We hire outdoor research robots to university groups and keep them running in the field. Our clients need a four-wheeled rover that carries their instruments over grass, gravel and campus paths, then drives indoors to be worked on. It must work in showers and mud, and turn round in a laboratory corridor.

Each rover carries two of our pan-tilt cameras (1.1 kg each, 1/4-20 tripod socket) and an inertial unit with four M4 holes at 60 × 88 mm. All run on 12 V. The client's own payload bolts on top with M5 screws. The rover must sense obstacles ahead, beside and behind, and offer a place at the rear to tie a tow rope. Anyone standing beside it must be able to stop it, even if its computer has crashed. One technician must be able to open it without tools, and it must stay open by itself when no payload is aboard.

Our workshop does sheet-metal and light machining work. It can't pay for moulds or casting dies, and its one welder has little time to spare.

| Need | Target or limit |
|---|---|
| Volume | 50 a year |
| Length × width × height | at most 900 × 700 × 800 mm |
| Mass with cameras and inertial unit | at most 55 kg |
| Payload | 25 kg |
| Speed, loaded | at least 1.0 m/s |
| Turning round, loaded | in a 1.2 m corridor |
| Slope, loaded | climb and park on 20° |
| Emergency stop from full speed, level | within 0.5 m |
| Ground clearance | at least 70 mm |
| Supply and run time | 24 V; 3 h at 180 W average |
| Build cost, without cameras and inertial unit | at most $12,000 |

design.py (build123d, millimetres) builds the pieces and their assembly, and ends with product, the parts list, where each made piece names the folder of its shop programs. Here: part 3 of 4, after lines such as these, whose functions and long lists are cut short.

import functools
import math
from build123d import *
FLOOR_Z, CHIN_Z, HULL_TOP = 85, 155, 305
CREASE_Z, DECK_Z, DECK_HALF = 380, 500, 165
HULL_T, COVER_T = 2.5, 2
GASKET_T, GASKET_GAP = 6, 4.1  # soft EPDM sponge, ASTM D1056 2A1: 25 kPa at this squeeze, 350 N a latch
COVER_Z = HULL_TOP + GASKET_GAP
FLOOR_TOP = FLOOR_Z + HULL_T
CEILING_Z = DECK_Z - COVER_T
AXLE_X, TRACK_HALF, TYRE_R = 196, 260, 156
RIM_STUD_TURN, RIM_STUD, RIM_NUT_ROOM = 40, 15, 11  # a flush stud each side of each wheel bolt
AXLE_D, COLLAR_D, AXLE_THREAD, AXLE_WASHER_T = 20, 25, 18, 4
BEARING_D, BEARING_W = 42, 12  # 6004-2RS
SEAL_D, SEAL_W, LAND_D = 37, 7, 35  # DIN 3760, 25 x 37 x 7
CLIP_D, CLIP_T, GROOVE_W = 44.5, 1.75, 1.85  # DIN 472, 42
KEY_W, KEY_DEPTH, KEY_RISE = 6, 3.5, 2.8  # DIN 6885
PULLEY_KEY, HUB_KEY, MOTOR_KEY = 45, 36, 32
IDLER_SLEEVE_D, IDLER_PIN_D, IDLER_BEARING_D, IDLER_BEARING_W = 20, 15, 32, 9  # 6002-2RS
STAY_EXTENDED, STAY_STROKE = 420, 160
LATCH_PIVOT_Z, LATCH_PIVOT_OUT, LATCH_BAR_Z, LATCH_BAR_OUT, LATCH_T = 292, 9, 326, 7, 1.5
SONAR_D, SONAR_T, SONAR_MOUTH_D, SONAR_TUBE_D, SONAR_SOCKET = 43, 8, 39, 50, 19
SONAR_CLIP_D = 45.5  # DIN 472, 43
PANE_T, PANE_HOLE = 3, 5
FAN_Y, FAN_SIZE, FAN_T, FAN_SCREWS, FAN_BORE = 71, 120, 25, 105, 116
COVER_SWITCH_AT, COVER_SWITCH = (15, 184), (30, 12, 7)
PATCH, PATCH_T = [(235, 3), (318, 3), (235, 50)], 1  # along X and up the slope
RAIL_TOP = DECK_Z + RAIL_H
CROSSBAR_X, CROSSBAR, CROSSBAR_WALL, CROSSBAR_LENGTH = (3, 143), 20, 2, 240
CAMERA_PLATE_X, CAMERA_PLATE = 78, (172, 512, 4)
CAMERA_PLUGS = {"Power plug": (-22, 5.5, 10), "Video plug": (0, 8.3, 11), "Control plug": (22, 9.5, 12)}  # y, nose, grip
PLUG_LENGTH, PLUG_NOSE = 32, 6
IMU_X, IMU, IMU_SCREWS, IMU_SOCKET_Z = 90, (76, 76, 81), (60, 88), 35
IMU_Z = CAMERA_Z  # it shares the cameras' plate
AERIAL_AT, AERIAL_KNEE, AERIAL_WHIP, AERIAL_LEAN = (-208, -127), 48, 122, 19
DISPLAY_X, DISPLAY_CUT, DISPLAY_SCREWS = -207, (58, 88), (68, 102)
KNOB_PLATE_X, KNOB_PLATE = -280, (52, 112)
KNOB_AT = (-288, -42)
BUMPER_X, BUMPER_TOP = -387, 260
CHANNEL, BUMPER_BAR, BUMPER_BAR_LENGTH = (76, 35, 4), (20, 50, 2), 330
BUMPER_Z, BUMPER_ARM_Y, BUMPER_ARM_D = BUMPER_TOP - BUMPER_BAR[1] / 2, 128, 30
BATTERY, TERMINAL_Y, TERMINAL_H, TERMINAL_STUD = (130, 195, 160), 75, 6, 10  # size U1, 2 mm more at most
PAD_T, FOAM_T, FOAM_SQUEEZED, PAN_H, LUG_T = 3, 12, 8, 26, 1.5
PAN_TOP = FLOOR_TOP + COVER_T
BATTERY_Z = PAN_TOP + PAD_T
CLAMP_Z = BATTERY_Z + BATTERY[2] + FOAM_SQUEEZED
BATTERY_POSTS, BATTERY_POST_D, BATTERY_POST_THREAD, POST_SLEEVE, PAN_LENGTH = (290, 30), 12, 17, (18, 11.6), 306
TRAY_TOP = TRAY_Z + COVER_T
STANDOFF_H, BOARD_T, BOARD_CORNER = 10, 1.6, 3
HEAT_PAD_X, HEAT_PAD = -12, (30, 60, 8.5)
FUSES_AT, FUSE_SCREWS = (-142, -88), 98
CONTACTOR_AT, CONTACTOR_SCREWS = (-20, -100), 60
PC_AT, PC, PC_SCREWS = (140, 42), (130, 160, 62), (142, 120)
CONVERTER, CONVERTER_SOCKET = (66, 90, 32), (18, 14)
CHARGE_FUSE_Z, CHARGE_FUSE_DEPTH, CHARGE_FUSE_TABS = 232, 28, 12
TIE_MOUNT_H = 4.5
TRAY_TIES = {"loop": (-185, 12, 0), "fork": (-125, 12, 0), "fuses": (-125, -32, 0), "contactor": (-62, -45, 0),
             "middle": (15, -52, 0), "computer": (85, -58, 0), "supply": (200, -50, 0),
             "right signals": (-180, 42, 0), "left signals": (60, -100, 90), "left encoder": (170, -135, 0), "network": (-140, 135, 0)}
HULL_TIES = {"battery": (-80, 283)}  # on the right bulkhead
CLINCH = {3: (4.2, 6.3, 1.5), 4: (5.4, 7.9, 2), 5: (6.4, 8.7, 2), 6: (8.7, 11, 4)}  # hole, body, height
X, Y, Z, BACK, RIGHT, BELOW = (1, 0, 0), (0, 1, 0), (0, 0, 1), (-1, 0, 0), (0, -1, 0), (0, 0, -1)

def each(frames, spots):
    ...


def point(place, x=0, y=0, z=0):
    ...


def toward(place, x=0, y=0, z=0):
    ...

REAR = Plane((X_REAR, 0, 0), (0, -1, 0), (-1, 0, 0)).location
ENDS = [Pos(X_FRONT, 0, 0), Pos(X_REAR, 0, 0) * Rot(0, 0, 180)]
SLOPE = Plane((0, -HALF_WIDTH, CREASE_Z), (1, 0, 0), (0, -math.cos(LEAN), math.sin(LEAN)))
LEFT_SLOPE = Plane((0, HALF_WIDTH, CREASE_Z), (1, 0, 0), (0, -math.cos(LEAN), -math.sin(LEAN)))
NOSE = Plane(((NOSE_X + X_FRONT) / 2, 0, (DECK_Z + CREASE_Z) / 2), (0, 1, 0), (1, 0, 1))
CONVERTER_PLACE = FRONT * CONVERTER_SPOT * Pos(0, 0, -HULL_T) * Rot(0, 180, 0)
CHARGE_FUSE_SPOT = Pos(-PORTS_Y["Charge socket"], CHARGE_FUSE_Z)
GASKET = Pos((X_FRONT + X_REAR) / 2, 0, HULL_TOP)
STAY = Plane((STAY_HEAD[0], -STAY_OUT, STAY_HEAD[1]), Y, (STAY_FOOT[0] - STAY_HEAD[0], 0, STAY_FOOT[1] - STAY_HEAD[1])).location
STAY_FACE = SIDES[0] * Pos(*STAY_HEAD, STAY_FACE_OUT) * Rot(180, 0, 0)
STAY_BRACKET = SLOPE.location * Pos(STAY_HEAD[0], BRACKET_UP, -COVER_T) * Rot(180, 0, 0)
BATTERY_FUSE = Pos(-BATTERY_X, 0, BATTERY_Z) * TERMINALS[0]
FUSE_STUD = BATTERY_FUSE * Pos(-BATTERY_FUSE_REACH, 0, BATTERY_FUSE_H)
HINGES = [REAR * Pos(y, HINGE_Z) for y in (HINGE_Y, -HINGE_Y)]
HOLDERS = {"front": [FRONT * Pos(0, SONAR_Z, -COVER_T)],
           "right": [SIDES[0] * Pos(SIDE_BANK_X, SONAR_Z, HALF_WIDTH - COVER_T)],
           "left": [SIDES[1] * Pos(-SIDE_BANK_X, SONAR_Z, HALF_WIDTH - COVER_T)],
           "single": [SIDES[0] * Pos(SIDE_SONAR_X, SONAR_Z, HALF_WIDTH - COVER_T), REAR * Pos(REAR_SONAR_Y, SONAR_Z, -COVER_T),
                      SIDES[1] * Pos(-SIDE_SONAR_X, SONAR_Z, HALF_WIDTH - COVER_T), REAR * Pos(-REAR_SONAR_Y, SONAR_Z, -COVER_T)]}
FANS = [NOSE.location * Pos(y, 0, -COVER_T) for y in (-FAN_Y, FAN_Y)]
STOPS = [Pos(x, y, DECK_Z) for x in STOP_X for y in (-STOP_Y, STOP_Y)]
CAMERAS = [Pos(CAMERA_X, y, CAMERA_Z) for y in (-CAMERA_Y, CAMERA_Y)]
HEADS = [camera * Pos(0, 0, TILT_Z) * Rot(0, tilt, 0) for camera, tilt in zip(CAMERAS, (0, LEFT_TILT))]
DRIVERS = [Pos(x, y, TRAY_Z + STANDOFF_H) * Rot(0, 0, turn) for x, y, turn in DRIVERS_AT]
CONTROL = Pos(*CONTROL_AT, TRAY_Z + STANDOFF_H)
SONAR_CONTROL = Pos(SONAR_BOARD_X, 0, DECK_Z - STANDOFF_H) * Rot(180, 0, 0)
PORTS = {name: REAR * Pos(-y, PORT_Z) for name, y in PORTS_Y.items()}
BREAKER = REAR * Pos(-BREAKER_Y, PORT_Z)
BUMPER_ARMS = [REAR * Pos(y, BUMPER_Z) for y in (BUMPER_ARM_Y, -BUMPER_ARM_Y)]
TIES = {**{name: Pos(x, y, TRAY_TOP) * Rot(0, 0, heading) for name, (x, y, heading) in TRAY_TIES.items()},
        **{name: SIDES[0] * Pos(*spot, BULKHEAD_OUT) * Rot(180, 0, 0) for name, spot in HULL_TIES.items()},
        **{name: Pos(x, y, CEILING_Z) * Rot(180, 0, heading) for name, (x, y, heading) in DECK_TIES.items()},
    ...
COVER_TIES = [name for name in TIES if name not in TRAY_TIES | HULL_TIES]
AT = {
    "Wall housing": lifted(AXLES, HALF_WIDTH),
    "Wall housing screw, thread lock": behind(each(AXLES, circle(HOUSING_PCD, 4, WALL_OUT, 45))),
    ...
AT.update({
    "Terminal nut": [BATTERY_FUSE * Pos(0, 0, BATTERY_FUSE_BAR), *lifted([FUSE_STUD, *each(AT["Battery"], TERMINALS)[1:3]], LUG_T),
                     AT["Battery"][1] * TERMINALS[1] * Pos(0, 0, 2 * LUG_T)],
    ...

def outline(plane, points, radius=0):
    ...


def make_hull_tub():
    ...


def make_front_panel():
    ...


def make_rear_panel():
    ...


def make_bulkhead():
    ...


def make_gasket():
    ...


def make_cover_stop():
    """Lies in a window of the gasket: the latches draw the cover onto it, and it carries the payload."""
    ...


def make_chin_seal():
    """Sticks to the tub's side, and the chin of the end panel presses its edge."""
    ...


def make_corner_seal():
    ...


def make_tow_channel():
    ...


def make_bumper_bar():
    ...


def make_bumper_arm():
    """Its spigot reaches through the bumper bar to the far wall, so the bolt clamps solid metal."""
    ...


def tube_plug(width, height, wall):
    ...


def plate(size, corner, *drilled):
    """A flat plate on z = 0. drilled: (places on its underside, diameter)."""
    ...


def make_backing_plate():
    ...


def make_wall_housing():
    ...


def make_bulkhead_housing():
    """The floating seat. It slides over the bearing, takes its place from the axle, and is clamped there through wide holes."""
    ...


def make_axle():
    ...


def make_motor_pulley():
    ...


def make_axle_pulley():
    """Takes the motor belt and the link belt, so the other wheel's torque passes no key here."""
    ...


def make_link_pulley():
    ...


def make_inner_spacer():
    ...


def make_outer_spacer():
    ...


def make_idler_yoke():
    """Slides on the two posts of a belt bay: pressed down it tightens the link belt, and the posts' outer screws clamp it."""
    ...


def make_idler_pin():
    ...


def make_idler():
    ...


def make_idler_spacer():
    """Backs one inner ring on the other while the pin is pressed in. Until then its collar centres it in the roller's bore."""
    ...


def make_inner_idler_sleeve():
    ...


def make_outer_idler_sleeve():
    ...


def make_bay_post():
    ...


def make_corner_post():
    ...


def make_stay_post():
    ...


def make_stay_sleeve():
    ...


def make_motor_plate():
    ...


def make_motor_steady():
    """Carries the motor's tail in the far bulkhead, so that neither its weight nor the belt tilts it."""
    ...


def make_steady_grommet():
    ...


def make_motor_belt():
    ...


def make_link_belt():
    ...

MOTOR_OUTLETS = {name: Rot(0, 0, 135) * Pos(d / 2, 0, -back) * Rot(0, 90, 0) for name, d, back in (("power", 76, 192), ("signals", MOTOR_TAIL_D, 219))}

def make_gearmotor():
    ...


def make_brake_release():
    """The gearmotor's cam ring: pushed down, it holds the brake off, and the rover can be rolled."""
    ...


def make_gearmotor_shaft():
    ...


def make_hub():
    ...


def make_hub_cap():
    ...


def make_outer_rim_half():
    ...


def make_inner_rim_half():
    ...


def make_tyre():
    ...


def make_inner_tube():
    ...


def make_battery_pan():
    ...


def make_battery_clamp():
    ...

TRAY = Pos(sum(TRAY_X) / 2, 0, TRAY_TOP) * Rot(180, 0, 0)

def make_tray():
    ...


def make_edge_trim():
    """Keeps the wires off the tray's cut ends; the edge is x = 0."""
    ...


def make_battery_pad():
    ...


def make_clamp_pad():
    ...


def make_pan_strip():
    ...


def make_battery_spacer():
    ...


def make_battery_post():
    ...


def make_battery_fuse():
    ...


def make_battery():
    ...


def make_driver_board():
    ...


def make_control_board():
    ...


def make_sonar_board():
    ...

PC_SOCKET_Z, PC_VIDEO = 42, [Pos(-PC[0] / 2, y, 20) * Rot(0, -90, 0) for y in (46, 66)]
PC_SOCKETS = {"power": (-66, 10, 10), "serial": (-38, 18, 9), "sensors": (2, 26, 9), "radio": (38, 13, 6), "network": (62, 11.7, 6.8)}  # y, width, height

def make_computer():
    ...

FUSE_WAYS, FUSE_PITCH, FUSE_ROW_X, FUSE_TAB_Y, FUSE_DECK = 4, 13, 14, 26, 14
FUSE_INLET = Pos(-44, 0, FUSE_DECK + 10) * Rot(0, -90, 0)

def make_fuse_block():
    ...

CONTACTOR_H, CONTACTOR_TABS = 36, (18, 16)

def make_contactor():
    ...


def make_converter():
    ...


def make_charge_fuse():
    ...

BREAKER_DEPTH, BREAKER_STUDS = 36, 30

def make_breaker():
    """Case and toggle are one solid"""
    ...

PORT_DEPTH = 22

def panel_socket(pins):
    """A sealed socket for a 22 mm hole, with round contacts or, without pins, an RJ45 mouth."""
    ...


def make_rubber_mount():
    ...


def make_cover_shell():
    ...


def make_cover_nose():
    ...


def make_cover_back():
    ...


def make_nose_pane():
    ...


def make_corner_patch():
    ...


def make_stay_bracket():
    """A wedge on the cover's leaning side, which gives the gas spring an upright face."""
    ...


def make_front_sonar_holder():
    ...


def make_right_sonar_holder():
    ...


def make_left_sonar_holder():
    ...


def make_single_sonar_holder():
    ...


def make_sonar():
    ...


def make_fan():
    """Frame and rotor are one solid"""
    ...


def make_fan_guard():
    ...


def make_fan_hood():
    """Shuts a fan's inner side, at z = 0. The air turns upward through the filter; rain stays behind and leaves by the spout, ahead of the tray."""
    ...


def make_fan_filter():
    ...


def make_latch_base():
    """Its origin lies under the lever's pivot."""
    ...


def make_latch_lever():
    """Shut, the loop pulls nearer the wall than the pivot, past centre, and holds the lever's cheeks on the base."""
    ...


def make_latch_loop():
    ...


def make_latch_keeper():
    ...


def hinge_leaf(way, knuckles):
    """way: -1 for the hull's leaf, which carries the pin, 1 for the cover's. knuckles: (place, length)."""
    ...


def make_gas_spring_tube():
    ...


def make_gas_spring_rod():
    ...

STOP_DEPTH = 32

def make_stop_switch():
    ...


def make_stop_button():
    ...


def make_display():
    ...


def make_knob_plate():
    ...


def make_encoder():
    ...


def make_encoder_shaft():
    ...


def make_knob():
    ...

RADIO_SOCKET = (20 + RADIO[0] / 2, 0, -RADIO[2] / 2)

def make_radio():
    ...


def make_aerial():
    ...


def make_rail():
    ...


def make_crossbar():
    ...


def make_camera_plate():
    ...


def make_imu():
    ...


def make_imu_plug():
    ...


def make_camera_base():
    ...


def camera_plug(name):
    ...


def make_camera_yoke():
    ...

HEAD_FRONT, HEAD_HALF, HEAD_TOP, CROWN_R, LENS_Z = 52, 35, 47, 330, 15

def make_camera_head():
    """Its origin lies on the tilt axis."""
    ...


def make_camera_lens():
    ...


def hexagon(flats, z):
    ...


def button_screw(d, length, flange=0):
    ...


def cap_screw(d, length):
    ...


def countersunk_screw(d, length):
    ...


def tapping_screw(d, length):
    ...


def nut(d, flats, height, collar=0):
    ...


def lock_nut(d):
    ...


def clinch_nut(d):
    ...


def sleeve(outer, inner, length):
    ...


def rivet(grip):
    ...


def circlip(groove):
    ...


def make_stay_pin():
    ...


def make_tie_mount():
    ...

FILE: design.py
def parallel_key(length):
    with BuildPart() as key:
        with BuildSketch():
            SlotOverall(length, KEY_W)
        extrude(amount=KEY_W)
    return key.part


def make_lip_seal():
    a, b = COLLAR_D / 2, SEAL_D / 2
    with BuildPart() as seal:
        revolve(outline(Plane.XZ, [(b, 0), (b, SEAL_W), (a + 1, SEAL_W), (a, 2.5), (a, 1.5), (a + 1.5, 1.5), (a + 2.2, SEAL_W - 1.5), (b - 1.5, SEAL_W - 1.5),
                                   (b - 1.5, 0)]), Axis.Z)
    return seal.part


def make_gland():
    with BuildPart() as gland:
        revolve(outline(Plane.XZ, [(0, -8), (6, -8), (6, 5.5), (8.3, 5.5), (8.3, 16), (6, 22), (0, 22)]), Axis.Z)
        extrude(hexagon(15, 0), 3.5)
        Hole(3.25)
    return gland.part


# Rails:  24 V, two batteries in series, 50 A fuse on the plus terminal, 40 A main switch, 10 mm2, to the fuse block's plug; from there
#           2 x 20 A, AWG12, through the contactor's two poles to the motor drivers (15 A lasting, limited to 25 A each);
#           3 A to the control board; 7.5 A to the converter.
#         The charge socket lies ahead of the main switch, behind its own 10 A breaker.
#         12 V, converter, 8 A: computer 2.5 A; sonar board 3.1 A, on four fuses (sonars and display; each camera; fans and inertial unit).
#         5 V, 1 A, a regulator on the control board (encoders, joystick) and one on the sonar board (display, knob).
# Loads:  motors - driver J2; encoders, brakes and thermal switches - control J4, J5; contactor coil - control J6; joystick - control J8;
#         sonars - sonar board J1 to J17; display J20; knob J21; cameras J22, J23; inertial unit J24; fans J25, J26.
# Stop:   four normally closed buttons and the cover switch in series (sonar board J27, hinge loop, control J9) feed the contactor's coil,
#         both brakes, and the drivers' gate supply and precharge. The charger's plug grounds INHIBIT (control J8), which drops the contactor.
# Tray:   every wire to it ends in a plug (battery, converter, motors, ports, cover), and its ties are releasable: it lifts off the batteries.
BRIDGE, BRIDGE_SUPPLY = ["PWM_A", "PWM_B", "ENABLE", "SENSE", "BUS"], ["GND", "GND", "STOP_BACK"]
DRIVER_PLUGS = {"J1": ["GND", "VM"], "J2": ["MOTOR_A", "MOTOR_B"], "J3": BRIDGE + BRIDGE_SUPPLY}
CONTROL_PLUGS = {"J1": ["VIN", "GND"], "J6": ["STOP_BACK", "COIL"], "J7": ["TO_PC", "FROM_PC", "GND"],
                 "J8": ["+5V", "GND", "JOY_X", "JOY_Y", "JOY_KEY", "INHIBIT"], "J9": ["STOP_OUT", "STOP_BACK", "TO_DECK", "FROM_DECK", "GND"],
                 **{ref: [f"{side}_{net}" for net in BRIDGE] + BRIDGE_SUPPLY for ref, side in (("J2", "R"), ("J3", "L"))},
                 **{ref: ["+5V", "GND", f"{side}_ENC_A", f"{side}_ENC_B", "STOP_BACK", f"{side}_BRAKE", f"{side}_HOT"]
                    for ref, side in (("J4", "R"), ("J5", "L"))}}
SONAR_PLUGS = {**{f"J{k}": ["+12V", "GND", f"FIRE{k}", f"ECHO{k}"] for k in range(1, 18)},
               "J18": ["+12V_IN", "+12V_IN", "GND", "GND", *CONTROL_PLUGS["J9"]],
               "J19": ["TO_CAM1", "FROM_CAM1", "TO_CAM2", "FROM_CAM2", "TO_IMU", "FROM_IMU", "VIDEO1", "SCREEN1", "VIDEO2", "SCREEN2"],
               "J20": ["+5V", "GND", "SCL", "SDA", "GND"], "J21": ["KNOB_A", "KNOB_B", "KNOB_KEY", "GND", "GND", "GND"],
               **{f"J{21 + k}": [f"+12V_CAM{k}", "GND", f"VIDEO{k}", f"SCREEN{k}", f"TO_CAM{k}", f"FROM_CAM{k}", "GND"] for k in (1, 2)},
               "J24": ["+12V_AUX", "GND", "TO_IMU", "FROM_IMU"], "J25": ["+12V_AUX", "GND"], "J26": ["+12V_AUX", "GND"],
               "J27": ["STOP_OUT", None, "STOP_BACK"]}
SONAR_SPOTS = [*((68, y, 90) for y in (30, 15, 0, -15, -30)), *((x, y, 0) for y in (48, -48) for x in (5, 20, 35, 50)),
               *((x, y, 0) for y in (48, -48) for x in (-35, -50))]
SONAR_SOCKETS = {**{f"J{k}": (f"sonar {k}", "PH", *spot) for k, spot in enumerate(SONAR_SPOTS, 1)},
                 "J18": ("hull link", "XH", -67, 15, 90), "J19": ("PC link", "PH", -67, -15, 90), "J20": ("display", "PH", -45, -7, 90),
                 "J21": ("knob", "PH", -45, 11, 90),
                 "J22": ("right camera", "XH", -38, 33, 0), "J23": ("left camera", "XH", -18, -35, 0), "J24": ("inertial unit", "XH", -45, -30, 0),
                 "J25": ("right fan", "XH", 52, 33, 0), "J26": ("left fan", "XH", 52, -33, 0), "J27": ("stop chain", "XH", -12, 33, 0)}
VIDEO_COAX = "miniature coax 75 ohm"
COLOURS = ["white", "brown", "green", "yellow", "grey", "pink", "blue", "violet", "orange", "white"]
FUSES, CONTACTOR, COMPUTER = (Pos(*spot, TRAY_TOP) for spot in (FUSES_AT, CONTACTOR_AT, PC_AT))


def socket(board, ref, **more):
    return {"board": board, "ref": ref, **more}


control, deck = (functools.partial(socket, board) for board in ("Control board-1", "Sonar board-1"))


def end(on, by, at, out, **more):
    return {"on": on, "by": by, "at": at, "out": out, **more}


def battery_end(k, pole, out, lift=0):
    return end(f"Battery-{k}", "ring M6", point(AT["Battery"][k - 1], 0, -pole * TERMINAL_Y, BATTERY[2] + TERMINAL_H + lift), out, row=Z)


def switch_end(way, out, lift=0):
    return end("Main switch-1", "ring M5", point(BREAKER, way * BREAKER_STUDS / 2, 0, -HULL_T - BREAKER_DEPTH - 4 - lift), out, row=X)


def pc_end(name, by):
    return end("Computer-1", by, point(COMPUTER, -PC[0] / 2, PC_SOCKETS[name][0], PC_SOCKET_Z), BACK, row=Y)


def port_end(name, by, rise=0, **more):
    return end(f"{name}-1", by, point(PORTS[name], 0, rise, -PORT_DEPTH), X, **more)


def motor_end(s, outlet, by):
    place = AT["Gearmotor"][s - 1] * MOTOR_OUTLETS[outlet]
    return end(f"Gearmotor-{s}", by, point(place), toward(place, z=1), row=toward(place, 1))


def drawn_plug(name, k, on, by):
    return end(on, by, point(AT[name][k - 1], z=PLUG_LENGTH), BACK, drawn=f"{name}-{k}")


def sonar_ends(numbers):
    return {name: spec for k in numbers for name, spec in ((f"J{k}", deck(f"J{k}", keyed="numbered sleeve")),
            (f"sonar {k}", end(f"Sonar-{k}", "JST PH 4", point(AT["Sonar"][k - 1], z=-SONAR_SOCKET), toward(AT["Sonar"][k - 1], z=-1),
                               row=toward(AT["Sonar"][k - 1], 1), keyed="numbered sleeve")))}


def sonar_wires(numbers):
    return [wire for k in numbers for wire in pin_to_pin(SONAR_PLUGS[f"J{k}"], f"J{k}", f"sonar {k}")]

def ties(bundles):
    """bundles: the diameter that each named mount holds."""
    mount = {name: f"{piece} tie mount-{k}" for piece, names in (("Tray", TRAY_TIES), ("Hull", HULL_TIES), ("Cover", COVER_TIES))
             for k, name in enumerate(names, 1)}
    return {name: {"tie": mount[name], "at": point(TIES[name], z=TIE_MOUNT_H + d / 2), "along": toward(TIES[name], 1)} for name, d in bundles.items()}


def gland(k):
    return {"gland": {"by": f"Gland-{k}", "at": point(AT["Gland"][k - 1], z=7), "along": Z}}


def fan_out(hold, lengths):
    return [[hold, length, name] for name, length in lengths.items()]


def deck_side(side, stop, bank, rear):
    """The runs of one side of the deck loom. bank, rear: the first sonar of the side bank and of the rear corner."""
    return [*fan_out(f"{side} side", {f"{side} wall": 140, f"stop {stop + 2}": 125, **{f"J{bank + k}": length for k, length in enumerate((100, 90, 85, 80))}}),
            *fan_out(f"{side} wall", {f"sonar {bank + k}": length for k, length in enumerate((135, 100, 100, 135))}),
            [f"{side} side", 95, f"{side} link", 110, f"{side} middle", 145, f"{side} rear", 145, f"{side} back"], [f"{side} rear", 105, f"stop {stop}"],
            *(run for k in (rear, rear + 1) for run in ([f"J{k}", 110, f"{side} middle"], [f"{side} back", 95, f"sonar {k}"]))]


def colour(net, pin):
    return "black" if net == "GND" else "red" if net[0] == "+" else COLOURS[pin - 1]


def pin_to_pin(nets, a, b, size="AWG26", amps=0.1, shift=0):
    return [[net, f"{a}.{pin}", f"{b}.{pin + shift}", f"{size} {colour(net, pin)}", amps] for pin, net in enumerate(nets, 1)]


def battery_lead(name, net, a, b, way, shade):
    return {"name": name, "after": "Battery screw, thread lock-8", "ends": {"a": a, "b": b}, "runs": [["a", *way, "b"]],
            "wires": [[net, "a.1", "b.1", f"10 mm2 flex {shade}", 34]]}


def motor_lead(s, side):
    return {"name": f"{side} motor lead", "after": "Tray screw, thread lock-4",
            "ends": {"driver": socket(f"Motor driver board-{s}", "J2"), "motor": motor_end(s, "power", "lead")},
            "runs": [{"via": ["driver", 140, "motor"], "cover": "twisted"}],
            "wires": [[net, f"driver.{pin}", f"motor.{pin}", f"AWG12 silicone {shade}", 15] for pin, net,
                      shade in zip((1, 2), DRIVER_PLUGS["J2"], ("red", "black"))]}


def driver_wires(ref):
    return pin_to_pin([a if a == b else f"{a}>{b}" for a, b in zip(CONTROL_PLUGS[ref], DRIVER_PLUGS["J3"])], ref, "driver")


def camera_cable(s, side, tails):
    ref, base = f"J{21 + s}", f"Camera base-{s}"
    nets = SONAR_PLUGS[ref]
    # the video plug is an RCA and the control plug a mini-DIN 8, and the gland's insert has a hole for each cable
    leads = {"Power plug": ("barrel", "2x0.25 cable", 3, 1, "12"), "Video plug": ("jack", VIDEO_COAX, 1.8, 0.1, "12"),
             "Control plug": ("push-pull 8", "3x0.14 cable", 2.8, 0.1, "534")}
    return {"name": f"{side} camera cable", "after": "Control plug-2",
            "holds": {**ties({f"{side.lower()} camera": 5.7}), **gland(s), "fork": {"at": point(AT["Gland"][s - 1], z=32), "along": Z}},
            "ends": {ref: deck(ref, fitted_in_place=True, keyed="coloured sleeve"),
                     **{name: drawn_plug(name, s, base, lead[0]) for name, lead in leads.items()}},
            "runs": [[ref, 135, f"{side.lower()} camera", 75, "gland", 25, "fork"], *(["fork", length, name] for name, length in zip(leads, tails))],
            "cables": [{"kind": kind, "d": d, "from": ref, "to": name,
                        "cores": [[nets[2 * k + j], str(2 * k + j + 1), pin, COLOURS[j], amps] for j, pin in enumerate(pins)]}
                       for k, (name, (_, kind, d, amps, pins)) in enumerate(leads.items())]}


MAIN_LOOM = {
    "name": "Main loom", "after": "Tray screw, thread lock-4",
    "ends": {**{name: end("Fuse block-1", "spade 6.3", point(FUSES, FUSE_ROW_X, way * FUSE_TAB_Y, FUSE_DECK + 1), Z, row=X, pitch=FUSE_PITCH) for name,
                way in (("fused", -1), ("minus", 1))},
             **{name: end("Contactor-1", "spade 6.3", point(CONTACTOR, way * CONTACTOR_TABS[0], 0, CONTACTOR_H + 1), Z, row=Y, pitch=CONTACTOR_TABS[1])
                for name, way in (("line", -1), ("load", 0), ("coil", 1))},
             "right driver": socket("Motor driver board-1", "J1"), "left driver": socket("Motor driver board-2", "J1"),
             **{ref: control(ref) for ref in ("J1", "J6", "J9")}, **{ref: deck(ref) for ref in ("J18", "J19")},
             "converter": end("Converter-1", "Mini-Fit 2x4", point(CONVERTER_PLACE, CONVERTER[0] / 2, *CONVERTER_SOCKET), RIGHT, row=Z),
             **{f"video {k}": end("Computer-1", "BNC", point(COMPUTER * spot), BACK, keyed="numbered sleeve") for k, spot in enumerate(PC_VIDEO, 1)},
             "pc power": pc_end("power", "Micro-Fit 2x1"), "pc sensors": pc_end("sensors", "D-sub 15"), "pc radio": pc_end("radio", "USB-A"),
             "radio": end("Radio-1", "micro USB", point(Pos(*AERIAL_AT, CEILING_Z), *RADIO_SOCKET), X, row=Y)},
    "holds": ties({"fuses": 9, "contactor": 14, "middle": 10, "computer": 9.5, "supply": 6.3, "fork": 8, "loop": 9, "main back": 9, "main 2": 8,
                   "main 1": 6}),
    "runs": [["fuses", 68, "contactor", 80, "middle", 73, "computer", 90, "left driver"],
             ["minus", 80, "fuses"], ["contactor", 135, [-28, -70, 380], "load"], ["middle", 85, "pc power"],
             ["computer", 118, "supply", 180, [255, -45, 315], "converter"],
             *fan_out("contactor", {"fused": 125, "line": 115, "coil": 115, "J6": 75, "J1": 75, "right driver": 175, "fork": 95}),
             *fan_out("fork", {"J9": 55, "pc radio": 205, "loop": 62}),
             *(["fork", length, [-60, 45, 362], f"video {k}"] for k, length in ((1, 210), (2, 225))), {"via": ["pc sensors", 185, "fork"], "cover": "twisted"},
             {"via": ["loop", 255, [-275, 2, 295], "main back"], "cover": "braid"}, *fan_out("main 2", {"main back": 155, "radio": 170, "main 1": 128}),
             *fan_out("main 1", {"J18": 100, "J19": 120})],
    "wires": [["VIN", "fused.1", "J1.1", "AWG22 red", 0.8], ["GND", "minus.1", "J1.2", "AWG22 black", 0.8],
              ["CONVERTER", "fused.2", "converter.1", "AWG18 red", 3], ["GND", "minus.2", "converter.2", "AWG18 black", 3],
              *(wire for pole, side in ((1, "left"), (2, "right")) for wire in (
                  [f"DRIVE{pole}", f"fused.{2 + pole}", f"line.{pole}", "AWG12 flex red", 15], ["VM", f"load.{pole}", f"{side} driver.2", "AWG12 flex red", 15],
                  ["GND", f"minus.{2 + pole}", f"{side} driver.1", "AWG12 flex black", 15])),
              *pin_to_pin(CONTROL_PLUGS["J6"], "J6", "coil", "AWG24"), *pin_to_pin(["+12V", "GND"], "pc power", "converter", "AWG20", 2.5, 2),
              *pin_to_pin(SONAR_PLUGS["J18"][:4], "J18", "converter", "AWG22 flex", 1.5, 4),
              *pin_to_pin(CONTROL_PLUGS["J9"], "J9", "J18", "AWG24 flex", 0.7, 4),
              *pin_to_pin(SONAR_PLUGS["J19"][:6], "J19", "pc sensors", "AWG26 flex")],
    "cables": [{"kind": "USB cable", "d": 3.2, "from": "pc radio", "to": "radio", "amps": 0.3},
               *({"kind": VIDEO_COAX, "d": 1.8, "from": "J19", "to": f"video {k}",
                  "cores": [[f"VIDEO{k}", str(5 + 2 * k), "1", "white", 0.1], [f"SCREEN{k}", str(6 + 2 * k), "2", "black", 0.1]]} for k in (1, 2))]}

SUPPLY_LEAD = {
    "name": "Supply lead", "after": "Battery screw, thread lock-8",
    "ends": {"plug": end("Fuse block-1", "SB50", point(FUSES * FUSE_INLET), BACK, row=Y, after="Tray screw, thread lock-4"),
             "switch": switch_end(1, Z), "minus": battery_end(2, -1, BACK)},
    "holds": ties({"battery": 6}),
    "runs": [["plug", 85, "switch"], ["minus", 150, "battery", 270, [-AXLE_X, -108, 305], [-252, -110, 320], "plug"]],
    "wires": [["GND", "plug.1", "minus.1", "10 mm2 flex black", 34], ["+24V", "plug.2", "switch.1", "10 mm2 flex red", 34]]}

CHARGE_LOOM = {
    "name": "Charge loom", "after": "Battery screw, thread lock-8",
    "ends": {"switch": switch_end(-1, BELOW, LUG_T), "minus": battery_end(2, -1, (-0.866, 0.5, 0), LUG_T),
             "fuse": end("Charge fuse-1", "spade 6.3", point(REAR * CHARGE_FUSE_SPOT, z=-HULL_T - CHARGE_FUSE_DEPTH - 1), X, row=Y, pitch=CHARGE_FUSE_TABS),
             "socket": port_end("Charge socket", "screw", -3, row=Y, pitch=10)},
    "runs": [["switch", 100, [-255, -50, 222], "fuse"], ["fuse", 100, [-252, -16, 252], "socket"], ["socket", 380, [-AXLE_X, -34, 305], [-60, -42, 266], "minus"]],
    "wires": [["BATTERY", "switch.1", "fuse.1", "AWG12 flex red", 8], ["CHARGE", "fuse.2", "socket.2", "AWG16 red", 8],
              ["GND", "minus.1", "socket.1", "AWG16 black", 8]]}

STOP_CHAIN = ["J27.1", *(f"stop {k}.{pin}" for k in (3, 1, 2, 4) for pin in (1, 2)), "cover switch.1", "cover switch.2", "J27.3"]
DECK_LOOM = {
    "name": "Deck loom", "after": "Gland nut-3",
    "ends": {**sonar_ends(range(6, 18)), **{ref: deck(ref) for ref in ("J20", "J21", "J27")},
             **{f"stop {k}": end(f"Emergency stop switch-{k}", "screw", point(place, z=-STOP_DEPTH), BELOW, row=Y, pitch=10) for k,
                place in enumerate(STOPS, 1)},
             "display": end("Display-1", "JST PH 5", [DISPLAY_X, 25, DECK_Z - 14], BELOW, row=X),
             "cover switch": end("Cover switch-1", "lead", [*COVER_SWITCH_AT, COVER_Z + COVER_T + COVER_SWITCH[2]], Z, row=X),
             "knob": end("Menu encoder-1", "solder", [*KNOB_AT, CEILING_Z - 14], BELOW, row=X, pitch=2.5)},
    "holds": ties({"cross": 3, "switch": 3, **{f"{side} {name}": d for side in ("right", "left") for name,
                                  d in (("side", 5), ("wall", 5), ("link", 3), ("middle", 5), ("rear", 5), ("back", 3.5))}}),
    "runs": [["right middle", 115, "cross", 115, "left middle"], *fan_out("right middle", {"J21": 130, "J27": 150}), ["J20", 130, "left middle"],
             ["right rear", 90, "knob"], ["left rear", 95, "display"], ["left side", 150, "switch", 110, "cover switch"],
             *deck_side("right", 1, 6, 14), *deck_side("left", 2, 10, 16)],
    "wires": [*sonar_wires(range(6, 18)), *pin_to_pin(SONAR_PLUGS["J20"], "J20", "display"), *pin_to_pin(SONAR_PLUGS["J21"][:5], "J21", "knob"),
              *([net, a, b, "AWG22 yellow", 0.7] for net, a,
                b in zip(("STOP_OUT", "STOP_1", "STOP_2", "STOP_3", "STOP_4", "STOP_BACK"), STOP_CHAIN[::2], STOP_CHAIN[1::2]))]}

NOSE_LOOM = {
    "name": "Nose loom", "after": "Gland nut-3",
    "ends": {**sonar_ends(range(1, 6)), **{ref: deck(ref, keyed="either fan") for ref in ("J25", "J26")},
             **{f"fan {s}": end(f"Fan-{s}", "lead", point(FANS[s - 1], way * 38, FAN_SIZE / 2, -PANE_T - FAN_T / 2), toward(FANS[s - 1], y=1)) for s,
                way in ((1, 1), (2, -1))}},
    "holds": ties({"nose": 6, "pane": 5.5}),
    "runs": [*([f"J{k}", 85, "nose"] for k in range(1, 6)), *fan_out("nose", {"J25": 105, "J26": 105, "pane": 140, "fan 1": 75, "fan 2": 75}),
             *({"via": ["pane", length, [284, 0, 390], [262, y, 344], f"sonar {k}"], "cover": "twisted"}
               for k, (length, y) in enumerate(((225, -14), (155, -8), (125, 0), (155, 8), (225, 14)), 1))],
    "wires": [*sonar_wires(range(1, 6)), *(wire for s in (1, 2) for wire in pin_to_pin(SONAR_PLUGS["J25"], f"J{24 + s}", f"fan {s}", amps=0.2))]}

HARNESSES = [
    battery_lead("Battery link", "MIDDLE", battery_end(1, -1, X), battery_end(2, 1, BACK), [122], "blue"),
    battery_lead("Plus lead", "BATTERY", end("Battery fuse-1", "ring M6", point(FUSE_STUD), BACK, row=Z), switch_end(-1, Z), [190], "red"),
    SUPPLY_LEAD, CHARGE_LOOM, motor_lead(1, "Right"), motor_lead(2, "Left"), MAIN_LOOM,
    {"name": "Right driver link", "after": "Tray screw, thread lock-4",
     "ends": {"J2": control("J2", keyed="label"), "driver": socket("Motor driver board-1", "J3", keyed="label")},
     "runs": [["J2", 75, "driver"]], "wires": driver_wires("J2")},
    {"name": "Rear signal loom", "after": "Tray screw, thread lock-4", "holds": ties({"right signals": 4}),
     "ends": {"J4": control("J4"), "J8": control("J8"), "encoder": motor_end(1, "signals", "JST PH 7"),
              "joystick": port_end("Joystick socket", "screw", row=Y, pitch=3), "charger": port_end("Charge socket", "screw", 6)},
     "runs": [["J4", 115, "right signals"], ["J8", 115, "right signals"], ["right signals", 165, [-236, 36, 290], "charger"],
              {"via": ["right signals", 105, "encoder"], "cover": "twisted"}, {"via": ["right signals", 135, "joystick"], "cover": "twisted"}],
     "wires": [*pin_to_pin(CONTROL_PLUGS["J4"], "J4", "encoder", amps=0.3), *pin_to_pin(CONTROL_PLUGS["J8"][:5], "J8", "joystick"),
               ["INHIBIT", "J8.6", "charger.1", "AWG24 pink", 0.1]]},
    {"name": "Front signal loom", "after": "Tray screw, thread lock-4", "holds": ties({"left signals": 4, "left encoder": 3}),
     "ends": {"J3": control("J3"), "J5": control("J5"), "driver": socket("Motor driver board-2", "J3"), "encoder": motor_end(2, "signals", "JST PH 7")},
     "runs": [["J3", 130, "left signals"], ["J5", 135, "left signals"], ["left signals", 90, "driver"],
              {"via": ["left signals", 135, "left encoder", 150, "encoder"], "cover": "twisted"}],
     "wires": [*driver_wires("J3"), *pin_to_pin(CONTROL_PLUGS["J5"], "J5", "encoder", amps=0.3)]},
    {"name": "Serial link", "after": "Tray screw, thread lock-4", "ends": {"J7": control("J7"), "pc": pc_end("serial", "D-sub 9")},
     "runs": [{"via": ["J7", 105, "pc"], "cover": "twisted"}],
     "wires": [[net, f"J7.{pin}", f"pc.{far}", f"AWG26 {colour(net, pin)}", 0.1] for pin, net, far in zip((1, 2, 3), CONTROL_PLUGS["J7"], (2, 3, 5))]},
    {"name": "Network cable", "after": "Tray screw, thread lock-4", "ends": {"port": port_end("Network socket", "lead"), "pc": pc_end("network", "RJ45")},
     "holds": ties({"network": 4}),
     "runs": [["port", 200, "network", 205, [-25, 112, 358], "pc"]], "cables": [{"kind": "Cat6", "d": 4, "from": "port", "to": "pc", "amps": 0.1}]},
    DECK_LOOM, NOSE_LOOM, camera_cable(1, "Right", (130, 115, 100)), camera_cable(2, "Left", (100, 115, 130)),
    {"name": "IMU cable", "after": "IMU plug-1", "ends": {"J24": deck("J24", fitted_in_place=True), "plug": drawn_plug("IMU plug", 1, "IMU-1", "D-sub 15")},
     "holds": {**ties({"imu": 5.8}), **gland(3)}, "runs": [{"via": ["J24", 125, "imu", 75, "gland", 245, [-50, 20, 545], "plug"], "cover": "blue sleeve"}],
     "cables": [{"kind": "4x0.25 cable", "d": 5.2, "from": "J24", "to": "plug",
                 "cores": [[net, str(pin), str(far), colour(net, pin), 0.3] for pin, net, far in zip((1, 2, 3, 4), SONAR_PLUGS["J24"], (3, 4, 2, 1))]}]},
]


# ---------------------------------------------------------------- names of copies, and steps of assembly
def named(piece, *numbers, like=None):
    """Copies of a piece: those numbered, or as many as it (or the piece like) has places."""
    return [f"{piece}-{k}" for k in numbers or range(1, len(AT[like or piece]) + 1)]


def put(copies, way, travel=40, then=()):
    """then: the further moves outward, for a place that lies inside."""
    way_in = {"path": [[travel * v for v in way], *then]} if then else {"from": list(way), "travel": travel}
    return {"put": [copies] if isinstance(copies, str) else copies, **way_in}


def fit(piece, *numbers, travel=25, way=1, then=()):
    """Steps that bring copies in along their own z (way -1: from the other side), one step for each direction."""
    steps, places = {}, AT[piece]
    for k in numbers or range(1, len(places) + 1):
        steps.setdefault(tuple(round(way * v, 4) + 0 for v in places[k - 1].z_axis.direction), []).append(f"{piece}-{k}")
    return [put(copies, direction, travel, then) for direction, copies in steps.items()]


def joined(copies, hosts, how):
    """The copies are shared out evenly among the hosts, in turn."""
    return [[copy, hosts[k * len(hosts) // len(copies)], how] for k, copy in enumerate(copies)]


if __name__ == "__main__":
    def copies(piece, places):
        return [place * piece for place in places]

    assembly = Compound(children=[
        Location() * make_hull_tub(),  # Hull tub-1
        ENDS[0] * make_front_panel(),  # Front panel-1
        ENDS[1] * make_rear_panel(),  # Rear panel-1
        *copies(button_screw(5, 10), AT["Panel screw, thread lock"]),  # Panel screw, thread lock
        *copies(clinch_nut(5), AT["Panel nut"]),  # Panel nut
        *copies(make_bulkhead(), AT["Bulkhead"]),  # Bulkhead
        *copies(button_screw(5, 10), AT["Foot screw, thread lock"]),  # Foot screw, thread lock
        *copies(clinch_nut(5), AT["Foot nut"]),  # Foot nut
        GASKET * make_gasket(),  # Cover gasket-1
        *copies(make_cover_stop(), AT["Cover stop"]),  # Cover stop
        *copies(make_chin_seal(), AT["Chin seal"]),  # Chin seal
        *copies(make_corner_seal(), AT["Corner seal"]),  # Corner seal
        Pos(BUMPER_X, 0, BUMPER_TOP - CHANNEL[0] / 2) * make_tow_channel(),  # Tow channel-1
        Pos(BUMPER_X + BUMPER_BAR[0] / 2, 0, BUMPER_Z) * make_bumper_bar(),  # Bumper bar-1
        *copies(tube_plug(*BUMPER_BAR), AT["Bumper plug"]),  # Bumper plug
        *copies(make_bumper_arm(), BUMPER_ARMS),  # Bumper arm
        *copies(make_backing_plate(), AT["Backing plate"]),  # Backing plate
        *copies(cap_screw(8, 90), AT["Bumper bolt"]),  # Bumper bolt
        *copies(lock_nut(8), AT["Bumper nut"]),  # Bumper nut
        *copies(make_wall_housing(), AT["Wall housing"]),  # Wall housing
        *copies(button_screw(5, 10), AT["Wall housing screw, thread lock"]),  # Wall housing screw, thread lock
        *copies(make_bulkhead_housing(), AT["Bulkhead housing"]),  # Bulkhead housing
        *copies(button_screw(5, 10, 11.8), AT["Bulkhead housing screw, thread lock"]),  # Bulkhead housing screw, thread lock
        *copies(clinch_nut(5), AT["Housing nut"]),  # Housing nut
        *copies(sleeve(BEARING_D, 27.1, BEARING_W), AT["Axle bearing"]),  # Axle bearing outer ring
        *copies(sleeve(27, AXLE_D, BEARING_W), AT["Axle bearing"]),  # Axle bearing inner ring
        *copies(circlip(CLIP_D), AT["Bearing circlip"]),  # Bearing circlip
        *copies(make_lip_seal(), AT["Lip seal"]),  # Lip seal
        *copies(make_axle(), AT["Axle"]),  # Axle
        *copies(parallel_key(PULLEY_KEY), AT["Pulley key"]),  # Pulley key
        *copies(parallel_key(HUB_KEY), AT["Hub key"]),  # Hub key
        *copies(make_outer_spacer(), AT["Outer spacer"]),  # Outer spacer
        *copies(make_inner_spacer(), AT["Inner spacer"]),  # Inner spacer
        *copies(make_link_pulley(), AT["Link pulley"]),  # Link pulley
        *copies(make_axle_pulley(), AT["Axle pulley"]),  # Axle pulley
        *copies(sleeve(23, 8.4, AXLE_WASHER_T), AT["Axle washer"]),  # Axle washer
        *copies(button_screw(8, 16), AT["Axle screw, thread lock"]),  # Axle screw, thread lock
        *copies(make_link_belt(), AT["Link belt"]),  # Link belt
        *copies(make_motor_belt(), AT["Motor belt"]),  # Motor belt
        *copies(make_idler_yoke(), AT["Bulkhead"]),  # Idler yoke
        *copies(make_idler_pin(), AT["Idler pin"]),  # Idler pin
        *copies(make_idler(), AT["Idler"]),  # Idler
        *copies(sleeve(IDLER_BEARING_D, 20.5, IDLER_BEARING_W), AT["Idler bearing"]),  # Idler bearing outer ring
        *copies(sleeve(20.4, IDLER_PIN_D, IDLER_BEARING_W), AT["Idler bearing"]),  # Idler bearing inner ring
        *copies(make_idler_spacer(), AT["Idler spacer"]),  # Idler spacer
        *copies(make_inner_idler_sleeve(), AT["Inner idler sleeve"]),  # Inner idler sleeve
        *copies(make_outer_idler_sleeve(), AT["Outer idler sleeve"]),  # Outer idler sleeve
        *copies(make_bay_post(), AT["Bay post"]),  # Bay post
        *copies(make_stay_post(), AT["Stay post"]),  # Stay post
        *copies(make_stay_sleeve(), AT["Stay post"]),  # Stay sleeve
        *copies(button_screw(5, 12), AT["Post screw, thread lock"]),  # Post screw, thread lock
        *copies(make_corner_post(), AT["Corner post"]),  # Corner post
        *copies(button_screw(5, 10), AT["Corner screw, thread lock"]),  # Corner screw, thread lock
        *copies(make_gearmotor(), AT["Gearmotor"]),  # Gearmotor
        *copies(make_gearmotor_shaft(), AT["Gearmotor"]),  # Gearmotor shaft
        *copies(make_brake_release(), AT["Gearmotor"]),  # Brake release
        *copies(make_motor_steady(), AT["Motor steady"]),  # Motor steady
        *copies(make_steady_grommet(), AT["Motor steady"]),  # Steady grommet
        *copies(button_screw(5, 10), AT["Steady screw, thread lock"]),  # Steady screw, thread lock
        *copies(clinch_nut(5), AT["Steady nut"]),  # Steady nut
        *copies(make_motor_plate(), AT["Gearmotor"]),  # Motor plate
        *copies(cap_screw(5, 16), AT["Motor screw, thread lock"]),  # Motor screw, thread lock
        *copies(cap_screw(6, 14), AT["Motor plate screw, thread lock"]),  # Motor plate screw, thread lock
        *copies(clinch_nut(6), AT["Motor plate nut"]),  # Motor plate nut
        *copies(make_motor_pulley(), AT["Motor pulley"]),  # Motor pulley
        *copies(sleeve(20, 5.3, 1.5), AT["Pulley washer"]),  # Pulley washer
        *copies(button_screw(5, 10), AT["Pulley screw, thread lock"]),  # Pulley screw, thread lock
        *copies(make_hub(), AT["Hub"]),  # Hub
        *copies(make_hub_cap(), AT["Hub cap"]),  # Hub cap
        *copies(countersunk_screw(8, 20), AT["Hub screw, thread lock"]),  # Hub screw, thread lock
        *copies(make_inner_rim_half(), AT["Inner rim half"]),  # Inner rim half
        *copies(make_outer_rim_half(), AT["Tyre"]),  # Outer rim half
        *copies(sleeve(5, 0, RIM_STUD), AT["Rim stud"]),  # Rim stud
        *copies(lock_nut(5), AT["Rim nut"]),  # Rim nut
        *copies(make_tyre(), AT["Tyre"]),  # Tyre
        *copies(make_inner_tube(), AT["Tyre"]),  # Inner tube
        *copies(button_screw(8, 20), AT["Wheel bolt, thread lock"]),  # Wheel bolt, thread lock
        Pos(0, 0, FLOOR_TOP) * make_battery_pan(),  # Battery pan-1
        Pos(0, 0, PAN_TOP) * make_battery_pad(),  # Battery pad-1
        *copies(make_pan_strip(), AT["Pan strip"]),  # Pan strip
        *copies(make_battery(), AT["Battery"]),  # Battery
        *copies(make_battery_post(), AT["Battery post"]),  # Battery post
        *copies(sleeve(*POST_SLEEVE, CLAMP_Z - PAN_TOP), AT["Battery post"]),  # Post sleeve
        Pos(0, 0, CLAMP_Z) * make_battery_clamp(),  # Battery clamp-1
        Pos(0, 0, CLAMP_Z - FOAM_T) * make_clamp_pad(),  # Clamp pad-1
        Pos(-GASKET_T / 2, 0, BATTERY_Z + 70) * Rot(0, 90, 0) * make_battery_spacer(),  # Battery spacer-1
        BATTERY_FUSE * make_battery_fuse(),  # Battery fuse-1
        *copies(lock_nut(6), AT["Terminal nut"]),  # Terminal nut
        *copies(button_screw(5, 16), AT["Battery screw, thread lock"]),  # Battery screw, thread lock
        *copies(make_rubber_mount(), AT["Rubber mount"]),  # Rubber mount
        *copies(clinch_nut(4), AT["Mount nut"]),  # Mount nut
        TRAY * make_tray(),  # Electronics tray-1
        *copies(make_edge_trim(), AT["Edge trim"]),  # Edge trim
        *copies(button_screw(4, 6), AT["Tray screw, thread lock"]),  # Tray screw, thread lock
        *copies(sleeve(CLINCH[3][0], 3, STANDOFF_H), AT["Tray standoff"]),  # Tray standoff
        *copies(make_driver_board(), DRIVERS),  # Motor driver board
        *copies(plate(HEAT_PAD, 1), AT["Thermal pad"]),  # Thermal pad
        CONTROL * make_control_board(),  # Control board-1
        *copies(button_screw(3, 8), AT["Tray board screw, thread lock"]),  # Tray board screw, thread lock
        Pos(*PC_AT, TRAY_TOP) * make_computer(),  # Computer-1
        Pos(*FUSES_AT, TRAY_TOP) * make_fuse_block(),  # Fuse block-1
        Pos(*CONTACTOR_AT, TRAY_TOP) * make_contactor(),  # Contactor-1
        *copies(button_screw(4, 8), AT["Unit screw, thread lock"]),  # Unit screw, thread lock
        *copies(clinch_nut(4), AT["Unit nut"]),  # Unit nut
        CONVERTER_PLACE * make_converter(),  # Converter-1
        *copies(button_screw(5, 10), AT["Converter screw, thread lock"]),  # Converter screw, thread lock
        BREAKER * make_breaker(),  # Main switch-1
        BREAKER * nut(12, 16, 3),  # Main switch nut-1
        REAR * CHARGE_FUSE_SPOT * make_charge_fuse(),  # Charge fuse-1
        REAR * CHARGE_FUSE_SPOT * nut(12, 16, 3),  # Charge fuse nut-1
        PORTS["Charge socket"] * panel_socket(3),  # Charge socket-1
        PORTS["Network socket"] * panel_socket(0),  # Network socket-1
        PORTS["Joystick socket"] * panel_socket(5),  # Joystick socket-1
        *copies(nut(22, 26, 4), AT["Port nut"]),  # Port nut
        *copies(make_latch_base(), AT["Latch"]),  # Latch base
        *copies(make_latch_lever(), AT["Latch"]),  # Latch lever
        *copies(make_latch_loop(), AT["Latch"]),  # Latch loop
        *copies(rivet(LATCH_T + HULL_T), AT["Latch rivet"]),  # Latch rivet
        *copies(hinge_leaf(-1, [(-18.75, 12.5), (18.75, 12.5)]), HINGES),  # Hull hinge leaf
        *copies(button_screw(4, 8), AT["Hull hinge screw, thread lock"]),  # Hull hinge screw, thread lock
        *copies(clinch_nut(4), AT["Hull hinge nut"]),  # Hull hinge nut
        STAY * make_gas_spring_tube(),  # Gas spring tube-1
        STAY * make_gas_spring_rod(),  # Gas spring rod-1
        Location() * make_cover_shell(),  # Cover shell-1
        Location() * make_cover_nose(),  # Cover nose-1
        Location() * make_cover_back(),  # Cover back-1
        *copies(hinge_leaf(1, [(0, 24.7)]), HINGES),  # Cover hinge leaf
        *copies(button_screw(4, 8), AT["Cover hinge screw, thread lock"]),  # Cover hinge screw, thread lock
        *copies(clinch_nut(4), AT["Cover hinge nut"]),  # Cover hinge nut
        *copies(make_latch_keeper(), AT["Latch keeper"]),  # Latch keeper
        *copies(rivet(LATCH_T + COVER_T), AT["Keeper rivet"]),  # Keeper rivet
        Pos(*COVER_SWITCH_AT, COVER_Z + COVER_T) * plate(COVER_SWITCH, 2),  # Cover switch-1
        Pos(*COVER_SWITCH_AT, HULL_TOP - HULL_T - COVER_SWITCH[2]) * plate(COVER_SWITCH, 2),  # Switch magnet-1
        STAY_BRACKET * make_stay_bracket(),  # Stay bracket-1
        *copies(button_screw(3, 8), AT["Bracket screw, thread lock"]),  # Bracket screw, thread lock
        STAY_FACE * sleeve(23, 8.4, AXLE_WASHER_T),  # Stay washer-1
        STAY_FACE * Pos(0, 0, AXLE_WASHER_T) * make_stay_pin(),  # Stay pin, thread lock-1
        *copies(make_corner_patch(), [SLOPE.location, LEFT_SLOPE.location * Pos(0, 0, -PATCH_T)]),  # Corner patch
        HOLDERS["front"][0] * make_front_sonar_holder(),  # Front sonar holder-1
        HOLDERS["right"][0] * make_right_sonar_holder(),  # Right sonar holder-1
        HOLDERS["left"][0] * make_left_sonar_holder(),  # Left sonar holder-1
        *copies(make_single_sonar_holder(), HOLDERS["single"]),  # Single sonar holder
        *copies(make_sonar(), AT["Sonar"]),  # Sonar
        *copies(circlip(SONAR_CLIP_D), AT["Sonar ring"]),  # Sonar ring
        *copies(tapping_screw(3.9, 13), AT["Holder screw"]),  # Holder screw
        NOSE.location * Pos(0, 0, -COVER_T - PANE_T) * make_nose_pane(),  # Nose pane-1
        *copies(button_screw(4, 12), AT["Pane screw"]),  # Pane screw
        *copies(lock_nut(4), AT["Pane nut"]),  # Pane nut
        *copies(make_fan(), AT["Fan"]),  # Fan
        *copies(make_fan_guard(), FANS),  # Fan guard
        *copies(make_fan_hood(), AT["Fan hood"]),  # Fan hood
        *copies(make_fan_filter(), AT["Fan filter"]),  # Fan filter
        *copies(button_screw(4, 40), AT["Fan screw"]),  # Fan screw
        *copies(lock_nut(4), AT["Fan nut"]),  # Fan nut
        *copies(make_stop_switch(), STOPS),  # Emergency stop switch
        *copies(make_stop_button(), STOPS),  # Emergency stop button
        *copies(nut(22, 26, 4), AT["Stop nut"]),  # Stop nut
        Pos(DISPLAY_X, 0, DECK_Z) * make_display(),  # Display-1
        *copies(button_screw(3, 8), AT["Display screw"]),  # Display screw
        *copies(clinch_nut(3), AT["Display nut"]),  # Display nut
        Pos(KNOB_PLATE_X, 0, DECK_Z) * make_knob_plate(),  # Knob plate-1
        Pos(*KNOB_AT, CEILING_Z) * make_encoder(),  # Menu encoder-1
        Pos(*KNOB_AT, CEILING_Z) * make_encoder_shaft(),  # Menu encoder shaft-1
        Pos(*KNOB_AT, DECK_Z + COVER_T) * nut(10, 13, 2),  # Encoder nut-1
        Pos(*KNOB_AT, CEILING_Z) * make_knob(),  # Menu knob-1
        Pos(*AERIAL_AT, CEILING_Z) * make_radio(),  # Radio-1
        Pos(*AERIAL_AT, DECK_Z) * nut(12, 16, 3),  # Radio nut-1

        Pos(*AERIAL_AT, DECK_Z + 4) * make_aerial(),  # Antenna-1
        *copies(sleeve(CLINCH[3][0], 3, STANDOFF_H), AT["Deck standoff"]),  # Deck standoff
        SONAR_CONTROL * make_sonar_board(),  # Sonar board-1
        *copies(button_screw(3, 8), AT["Deck board screw, thread lock"]),  # Deck board screw, thread lock
        *copies(make_gland(), AT["Gland"]),  # Gland
        *copies(nut(12, 15, 4), AT["Gland nut"]),  # Gland nut
        *copies(make_rail(), AT["Rail"]),  # Rail
        *copies(button_screw(5, 12), AT["Rail screw, thread lock"]),  # Rail screw, thread lock
        *copies(make_crossbar(), [Pos(x, 0, RAIL_TOP + CROSSBAR / 2) for x in CROSSBAR_X]),  # Crossbar
        *copies(tube_plug(CROSSBAR, CROSSBAR, CROSSBAR_WALL), AT["Crossbar plug"]),  # Crossbar plug
        Pos(CAMERA_PLATE_X, 0, RAIL_TOP + CROSSBAR) * make_camera_plate(),  # Camera plate-1
        *copies(button_screw(4, 35), AT["Crossbar screw, thread lock"]),  # Crossbar screw, thread lock
        *copies(make_camera_base(), CAMERAS),  # Camera base
        *copies(make_camera_yoke(), CAMERAS),  # Camera yoke
        *copies(make_camera_head(), HEADS),  # Camera head
        *copies(make_camera_lens(), each(HEADS, [Pos(HEAD_FRONT - 8, 0, LENS_Z) * Rot(0, 90, 0)])),  # Camera lens
        *copies(button_screw(6.35, 9.5), AT["Tripod screw"]),  # Tripod screw
        Pos(IMU_X, 0, IMU_Z) * make_imu(),  # IMU-1
        *copies(button_screw(4, 8), AT["IMU screw, thread lock"]),  # IMU screw, thread lock
        *copies(make_imu_plug(), AT["IMU plug"]),  # IMU plug
        *copies(camera_plug("Power plug"), AT["Power plug"]),  # Power plug
        *copies(camera_plug("Video plug"), AT["Video plug"]),  # Video plug
        *copies(camera_plug("Control plug"), AT["Control plug"]),  # Control plug
        *copies(make_tie_mount(), AT["Tray tie mount"]),  # Tray tie mount
        *copies(make_tie_mount(), AT["Hull tie mount"]),  # Hull tie mount
        *copies(make_tie_mount(), AT["Cover tie mount"]),  # Cover tie mount
    ])

    def made(folder, material, finish):
        return {"folder": folder, "material": material, "finish": finish}

    def bought(name, material, finish, grams, *threads):
        return {"bought": name, "material": material, "finish": finish, "grams": grams, **({"threads": list(threads)} if threads else {})}

    def thread(male, d, pitch, start, end, place=Pos()):
        return {"male": male, "d": d, "pitch": pitch, "from": point(place, z=start), "to": point(place, z=end)}

    def standard(name, *pieces, **more):
        return {piece: {"bought": name, **more} for piece in pieces}

    SHEET, BAR, STEEL = "aluminium 5052-H32", "aluminium 6061-T6", "stainless steel 304"
    RED, BLACK, CAMERA_GREY = "#c4262e paint", "black paint", "#34373b plastic"
    GEARMOTOR = ("brushed DC servo gearmotor 24 V 300 W, 17.6 N m at 144 rpm out of its planetary gearbox 25:1, "
                 "spring brake 0.6 N m with hand release, encoder 2048 lines, thermal switch, EMI suppression")
    LATCH = "over-centre draw latch with spring-wire loop, 500 N draw"
    CAMERA = "pan-tilt video camera 12 V 11 W with geared stepper motors and home position sensors (Sony EVI-D30)"
    TYRE = "pneumatic knobby tyre 4.10/3.50-6 with inner tube"
    STOP = "emergency stop switch 22 mm, latching mushroom 30 mm, 1 NC 24 V 3 A"
    GAS_SPRING = f"friction gas spring 8/18 that stays in any position, 140 N, friction 130 N, stroke {STAY_STROKE}, {STAY_EXTENDED} between eyes of 10"
    ENCODER = "rotary encoder with push switch and detents 5 V"
    OUTWARD = {1: RIGHT, 2: Y}
    INWARD = {1: Y, 2: RIGHT}
    SIDE = {1: "right", 2: "left"}
    WHEEL = {1: "right rear wheel", 2: "right front wheel", 3: "left front wheel", 4: "left rear wheel"}
    HOLDER_OF = ["Front sonar holder-1"] * 5 + ["Right sonar holder-1"] * 4 + ["Left sonar holder-1"] * 4 + named("Single sonar holder", 1, 2, 3, 4)
    HOLDER_AT = dict(zip(dict.fromkeys(HOLDER_OF), [place for places in HOLDERS.values() for place in places]))

    def wheel_body(k):
        side = (k + 1) // 2
        return [*(f"{piece}-{k}" for piece in ("Axle", "Inner spacer", "Outer spacer", "Pulley key", "Hub key", "Axle washer", "Axle screw, thread lock", "Hub",
                                               "Hub cap", "Hub screw, thread lock", "Inner rim half", "Outer rim half", "Tyre", "Inner tube")),
                *named("Axle bearing inner ring", k, k + 4), *named("Wheel bolt, thread lock", *batch(k, 3)), *named("Rim stud", *batch(k, 6)),
                *named("Rim nut", *batch(k, 6)), f"Axle pulley-{side}" if k % 2 else f"Link pulley-{side}"]

    def bearing(kind, k):
        return [f"{kind} bearing outer ring-{k}", f"{kind} bearing inner ring-{k}"]

    def batch(k, size):
        return range((k - 1) * size + 1, k * size + 1)

    def latches(lever, loop):
        return {name: turn for side in SIDE.values() for name, turn in ((f"{side} latch", lever), (f"{side} latch loop", loop))}

    def drive_steps(s):
        """One side's axles, belts and bulkhead."""
        axles, inward, outward = batch(s, 2), INWARD[s], OUTWARD[s]
        return [*fit("Wall housing", *axles), *fit("Wall housing screw, thread lock", *batch(s, 8), travel=45),
                *(put(bearing("Axle", k), inward) for k in axles),
                *fit("Bearing circlip", *axles, way=-1), *fit("Lip seal", *axles), *fit("Axle", *axles, travel=120),
                *fit("Outer spacer", *axles, way=-1, travel=95),
                *fit("Pulley key", *axles), put([f"Axle pulley-{s}", f"Link pulley-{s}"], inward, 80), *fit("Inner spacer", *axles, way=-1, travel=55),
                {"put": [f"Link belt-{s}"], "in_place": "wound"},  # both belts are endless and are looped over their pulleys
                # a flat ram presses each bearing in on both its rings; the pin is pressed in with the yoke's outer cheek flat on the anvil
                {"group": f"idler {s}", "steps": [{"put": [f"Idler-{s}"]}, put(bearing("Idler", s), inward),
                                                  put(f"Idler spacer-{s}", outward), put(bearing("Idler", s + 2), outward),
                                                  put(f"Inner idler sleeve-{s}", inward), put(f"Outer idler sleeve-{s}", outward),
                                                  put(f"Idler yoke-{s}", Z, 60), put(f"Idler pin-{s}", inward, 80),
                                                  put(f"Bay post-{2 * s - 1}", inward, 80), put("@stay" if s == 1 else "Bay post-2", Z)]},
                put(f"@idler {s}", inward, 80), *fit("Post screw, thread lock", *axles),
                *fit("Corner post", *axles, way=-1, then=[[0, 0, 50]]), *fit("Corner screw, thread lock", *axles),
                {"put": [f"Motor belt-{s}"], "in_place": "wound"},
                {"group": f"bulkhead {s}", "steps": [{"put": [f"Bulkhead-{s}"]}, *fit("Foot nut", *batch(s, 4)), *fit("Motor plate nut", *batch(s, 4)),
                                                     *fit("Mount nut", *axles), *fit("Housing nut", *batch(s, 8))]},
                {"put": [f"@bulkhead {s}"], "path": [[0, 50 * inward[1], 0], [0, 0, 260]]}, *fit("Foot screw, thread lock", *batch(s, 4)),
                *fit("Post screw, thread lock", *batch(s + 2, 2)), *fit("Corner screw, thread lock", *batch(s + 2, 2)),
                *(put(bearing("Axle", k + 4), inward) for k in axles), *fit("Axle washer", *axles), *fit("Axle screw, thread lock", *axles),
                # the floating housings are tightened last, with the belts slack, where the axle turns freely
                *fit("Bulkhead housing", *axles), *fit("Bulkhead housing screw, thread lock", *batch(s, 8))]

    def motor_steps(s):
        """The motor is lowered inboard of its place, and its pulley is pushed into the belt, open end first."""
        return [{"group": f"motor {s}", "steps": [{"put": [f"Gearmotor-{s}", f"Gearmotor shaft-{s}", f"Brake release-{s}"]},
                                                  put(f"Motor plate-{s}", OUTWARD[s], 50), *fit("Motor screw, thread lock", *batch(s, 4)),
                                                  put(f"Motor pulley-{s}", OUTWARD[s]), *fit("Pulley washer", s), *fit("Pulley screw, thread lock", s)]},
                put(f"@motor {s}", INWARD[s], 26, [[0, 0, 180]]), *fit("Motor plate screw, thread lock", *batch(s, 4)),
                {"group": f"steady {s}", "steps": [{"put": [f"Motor steady-{s}"]}, *fit("Steady nut", *batch(s, 2)), put(f"Steady grommet-{s}", INWARD[s])]},
                put(f"@steady {s}", INWARD[s], 12, [[0, 0, 110]]), *fit("Steady screw, thread lock", *batch(s, 2), travel=15, then=[[0, 0, 70]])]

    def wheel_steps(k):
        side = (k + 1) // 2
        return [{"group": f"rim {k}", "steps": [{"put": [f"Outer rim half-{k}"]}, *fit("Rim stud", *batch(k, 6), way=-1, travel=70)]},
                {"group": WHEEL[k], "steps": [{"put": [f"Tyre-{k}", f"Inner tube-{k}"]}, put(f"Inner rim half-{k}", INWARD[side], 70),
                                              put(f"@rim {k}", OUTWARD[side], 70), *fit("Rim nut", *batch(k, 6), travel=70),
                                              put(f"Hub-{k}", INWARD[side], 70), *fit("Wheel bolt, thread lock", *batch(k, 3), travel=70)]},
                *fit("Hub key", k), put(f"@{WHEEL[k]}", OUTWARD[side], 80), *fit("Hub cap", k, travel=60), *fit("Hub screw, thread lock", k, travel=70)]

    def holder_steps(holder):
        sonars = [k + 1 for k, host in enumerate(HOLDER_OF) if host == holder]
        aside = BACK if HOLDER_AT[holder].position.X > 0 else X
        return [{"group": holder, "steps": [{"put": [holder]}, *fit("Sonar", *sonars, way=-1, travel=14), *fit("Sonar ring", *sonars, way=-1, travel=8)]},
                put(f"@{holder}", aside, 45, [[-70 * round(v) for v in HOLDER_AT[holder].z_axis.direction], [0, 0, -100]])]

    COVER = ["Cover shell-1", "Cover nose-1", "Cover back-1", "Stay bracket-1", "Stay washer-1", "Stay pin, thread lock-1", "Nose pane-1", "Display-1",
             "Knob plate-1", "Cover switch-1",
             "Menu encoder-1", "Encoder nut-1", "Radio-1", "Radio nut-1", "Antenna-1", "Sonar board-1", "Camera plate-1", "IMU-1", *HOLDER_AT,
             *(copy for piece in ("Cover hinge leaf", "Corner patch", "Fan", "Fan guard", "Fan hood", "Fan filter", "Crossbar", "Camera base")
               for copy in named(piece, 1, 2)),
             *named("Emergency stop switch", like="Stop nut"),
             *(copy for piece in ("Cover hinge screw, thread lock", "Cover hinge nut", "Crossbar plug", "Latch keeper", "Keeper rivet",
                                  "Bracket screw, thread lock", "Sonar", "Sonar ring", "Holder screw", "Pane screw",
                                  "Pane nut", "Fan screw", "Fan nut", "Stop nut", "Display nut", "Display screw", "Deck standoff",
                                  "Deck board screw, thread lock", "Gland", "Gland nut", "Rail", "Rail screw, thread lock",
                                  "Crossbar screw, thread lock", "Tripod screw", "IMU screw, thread lock", "IMU plug",
                                  *CAMERA_PLUGS, "Cover tie mount") for copy in named(piece))]

    product = {
        "name": "Four-wheeled skid-steer research robot rover (ATRV-Jr)",
        "yearly": 50,
        "pieces": {
            "Hull tub": made("hull_tub", SHEET, RED), "Front panel": made("front_panel", SHEET, RED), "Rear panel": made("rear_panel", SHEET, RED),
            "Cover shell": made("cover_shell", SHEET, RED), "Cover nose": made("cover_nose", SHEET, RED), "Cover back": made("cover_back", SHEET, RED),
            "Bulkhead": made("bulkhead", SHEET, "aluminium"), "Electronics tray": made("tray", SHEET, "aluminium"),
            "Battery pan": made("battery_pan", SHEET, "aluminium"), "Battery clamp": made("battery_clamp", SHEET, "aluminium"),
            "Backing plate": made("backing_plate", SHEET, "aluminium"), "Corner patch": made("corner_patch", SHEET, "#9a9a92 paint"),
            "Knob plate": made("knob_plate", SHEET, "white paint"), "Stay bracket": made("stay_bracket", BAR, "aluminium"),
            "Cover gasket": made("gasket", "foam", "black foam"),
            "Battery pad": made("battery_pad", "rubber EPDM", "black rubber"), "Clamp pad": made("clamp_pad", "foam", "black foam"),
            "Battery spacer": made("battery_spacer", "foam", "black foam"), "Pan strip": made("pan_strip", "rubber EPDM", "black rubber"),
            "Chin seal": made("chin_seal", "foam", "black foam"), "Corner seal": made("corner_seal", "foam", "black foam"),
            "Cover stop": made("cover_stop", BAR, "aluminium"), "Corner post": made("corner_post", BAR, "aluminium"),
            "Fan hood": made("fan_hood", "PA12", "white plastic"), "Fan filter": made("fan_filter", "foam", "black foam"),
            "Tow channel": made("tow_channel", "aluminium 6063-T6", "aluminium"), "Bumper bar": made("bumper_bar", "aluminium 6063-T6", "dark grey paint"),
            "Crossbar": made("crossbar", "aluminium 6063-T6", "aluminium"), "Bumper arm": made("bumper_arm", BAR, BLACK),
            "Wall housing": made("wall_housing", BAR, "aluminium"), "Bulkhead housing": made("bulkhead_housing", BAR, "aluminium"),
            "Axle": made("axle", "steel C45", "zinc steel"),
            "Outer spacer": made("outer_spacer", BAR, "aluminium"), "Inner spacer": made("inner_spacer", BAR, "aluminium"),
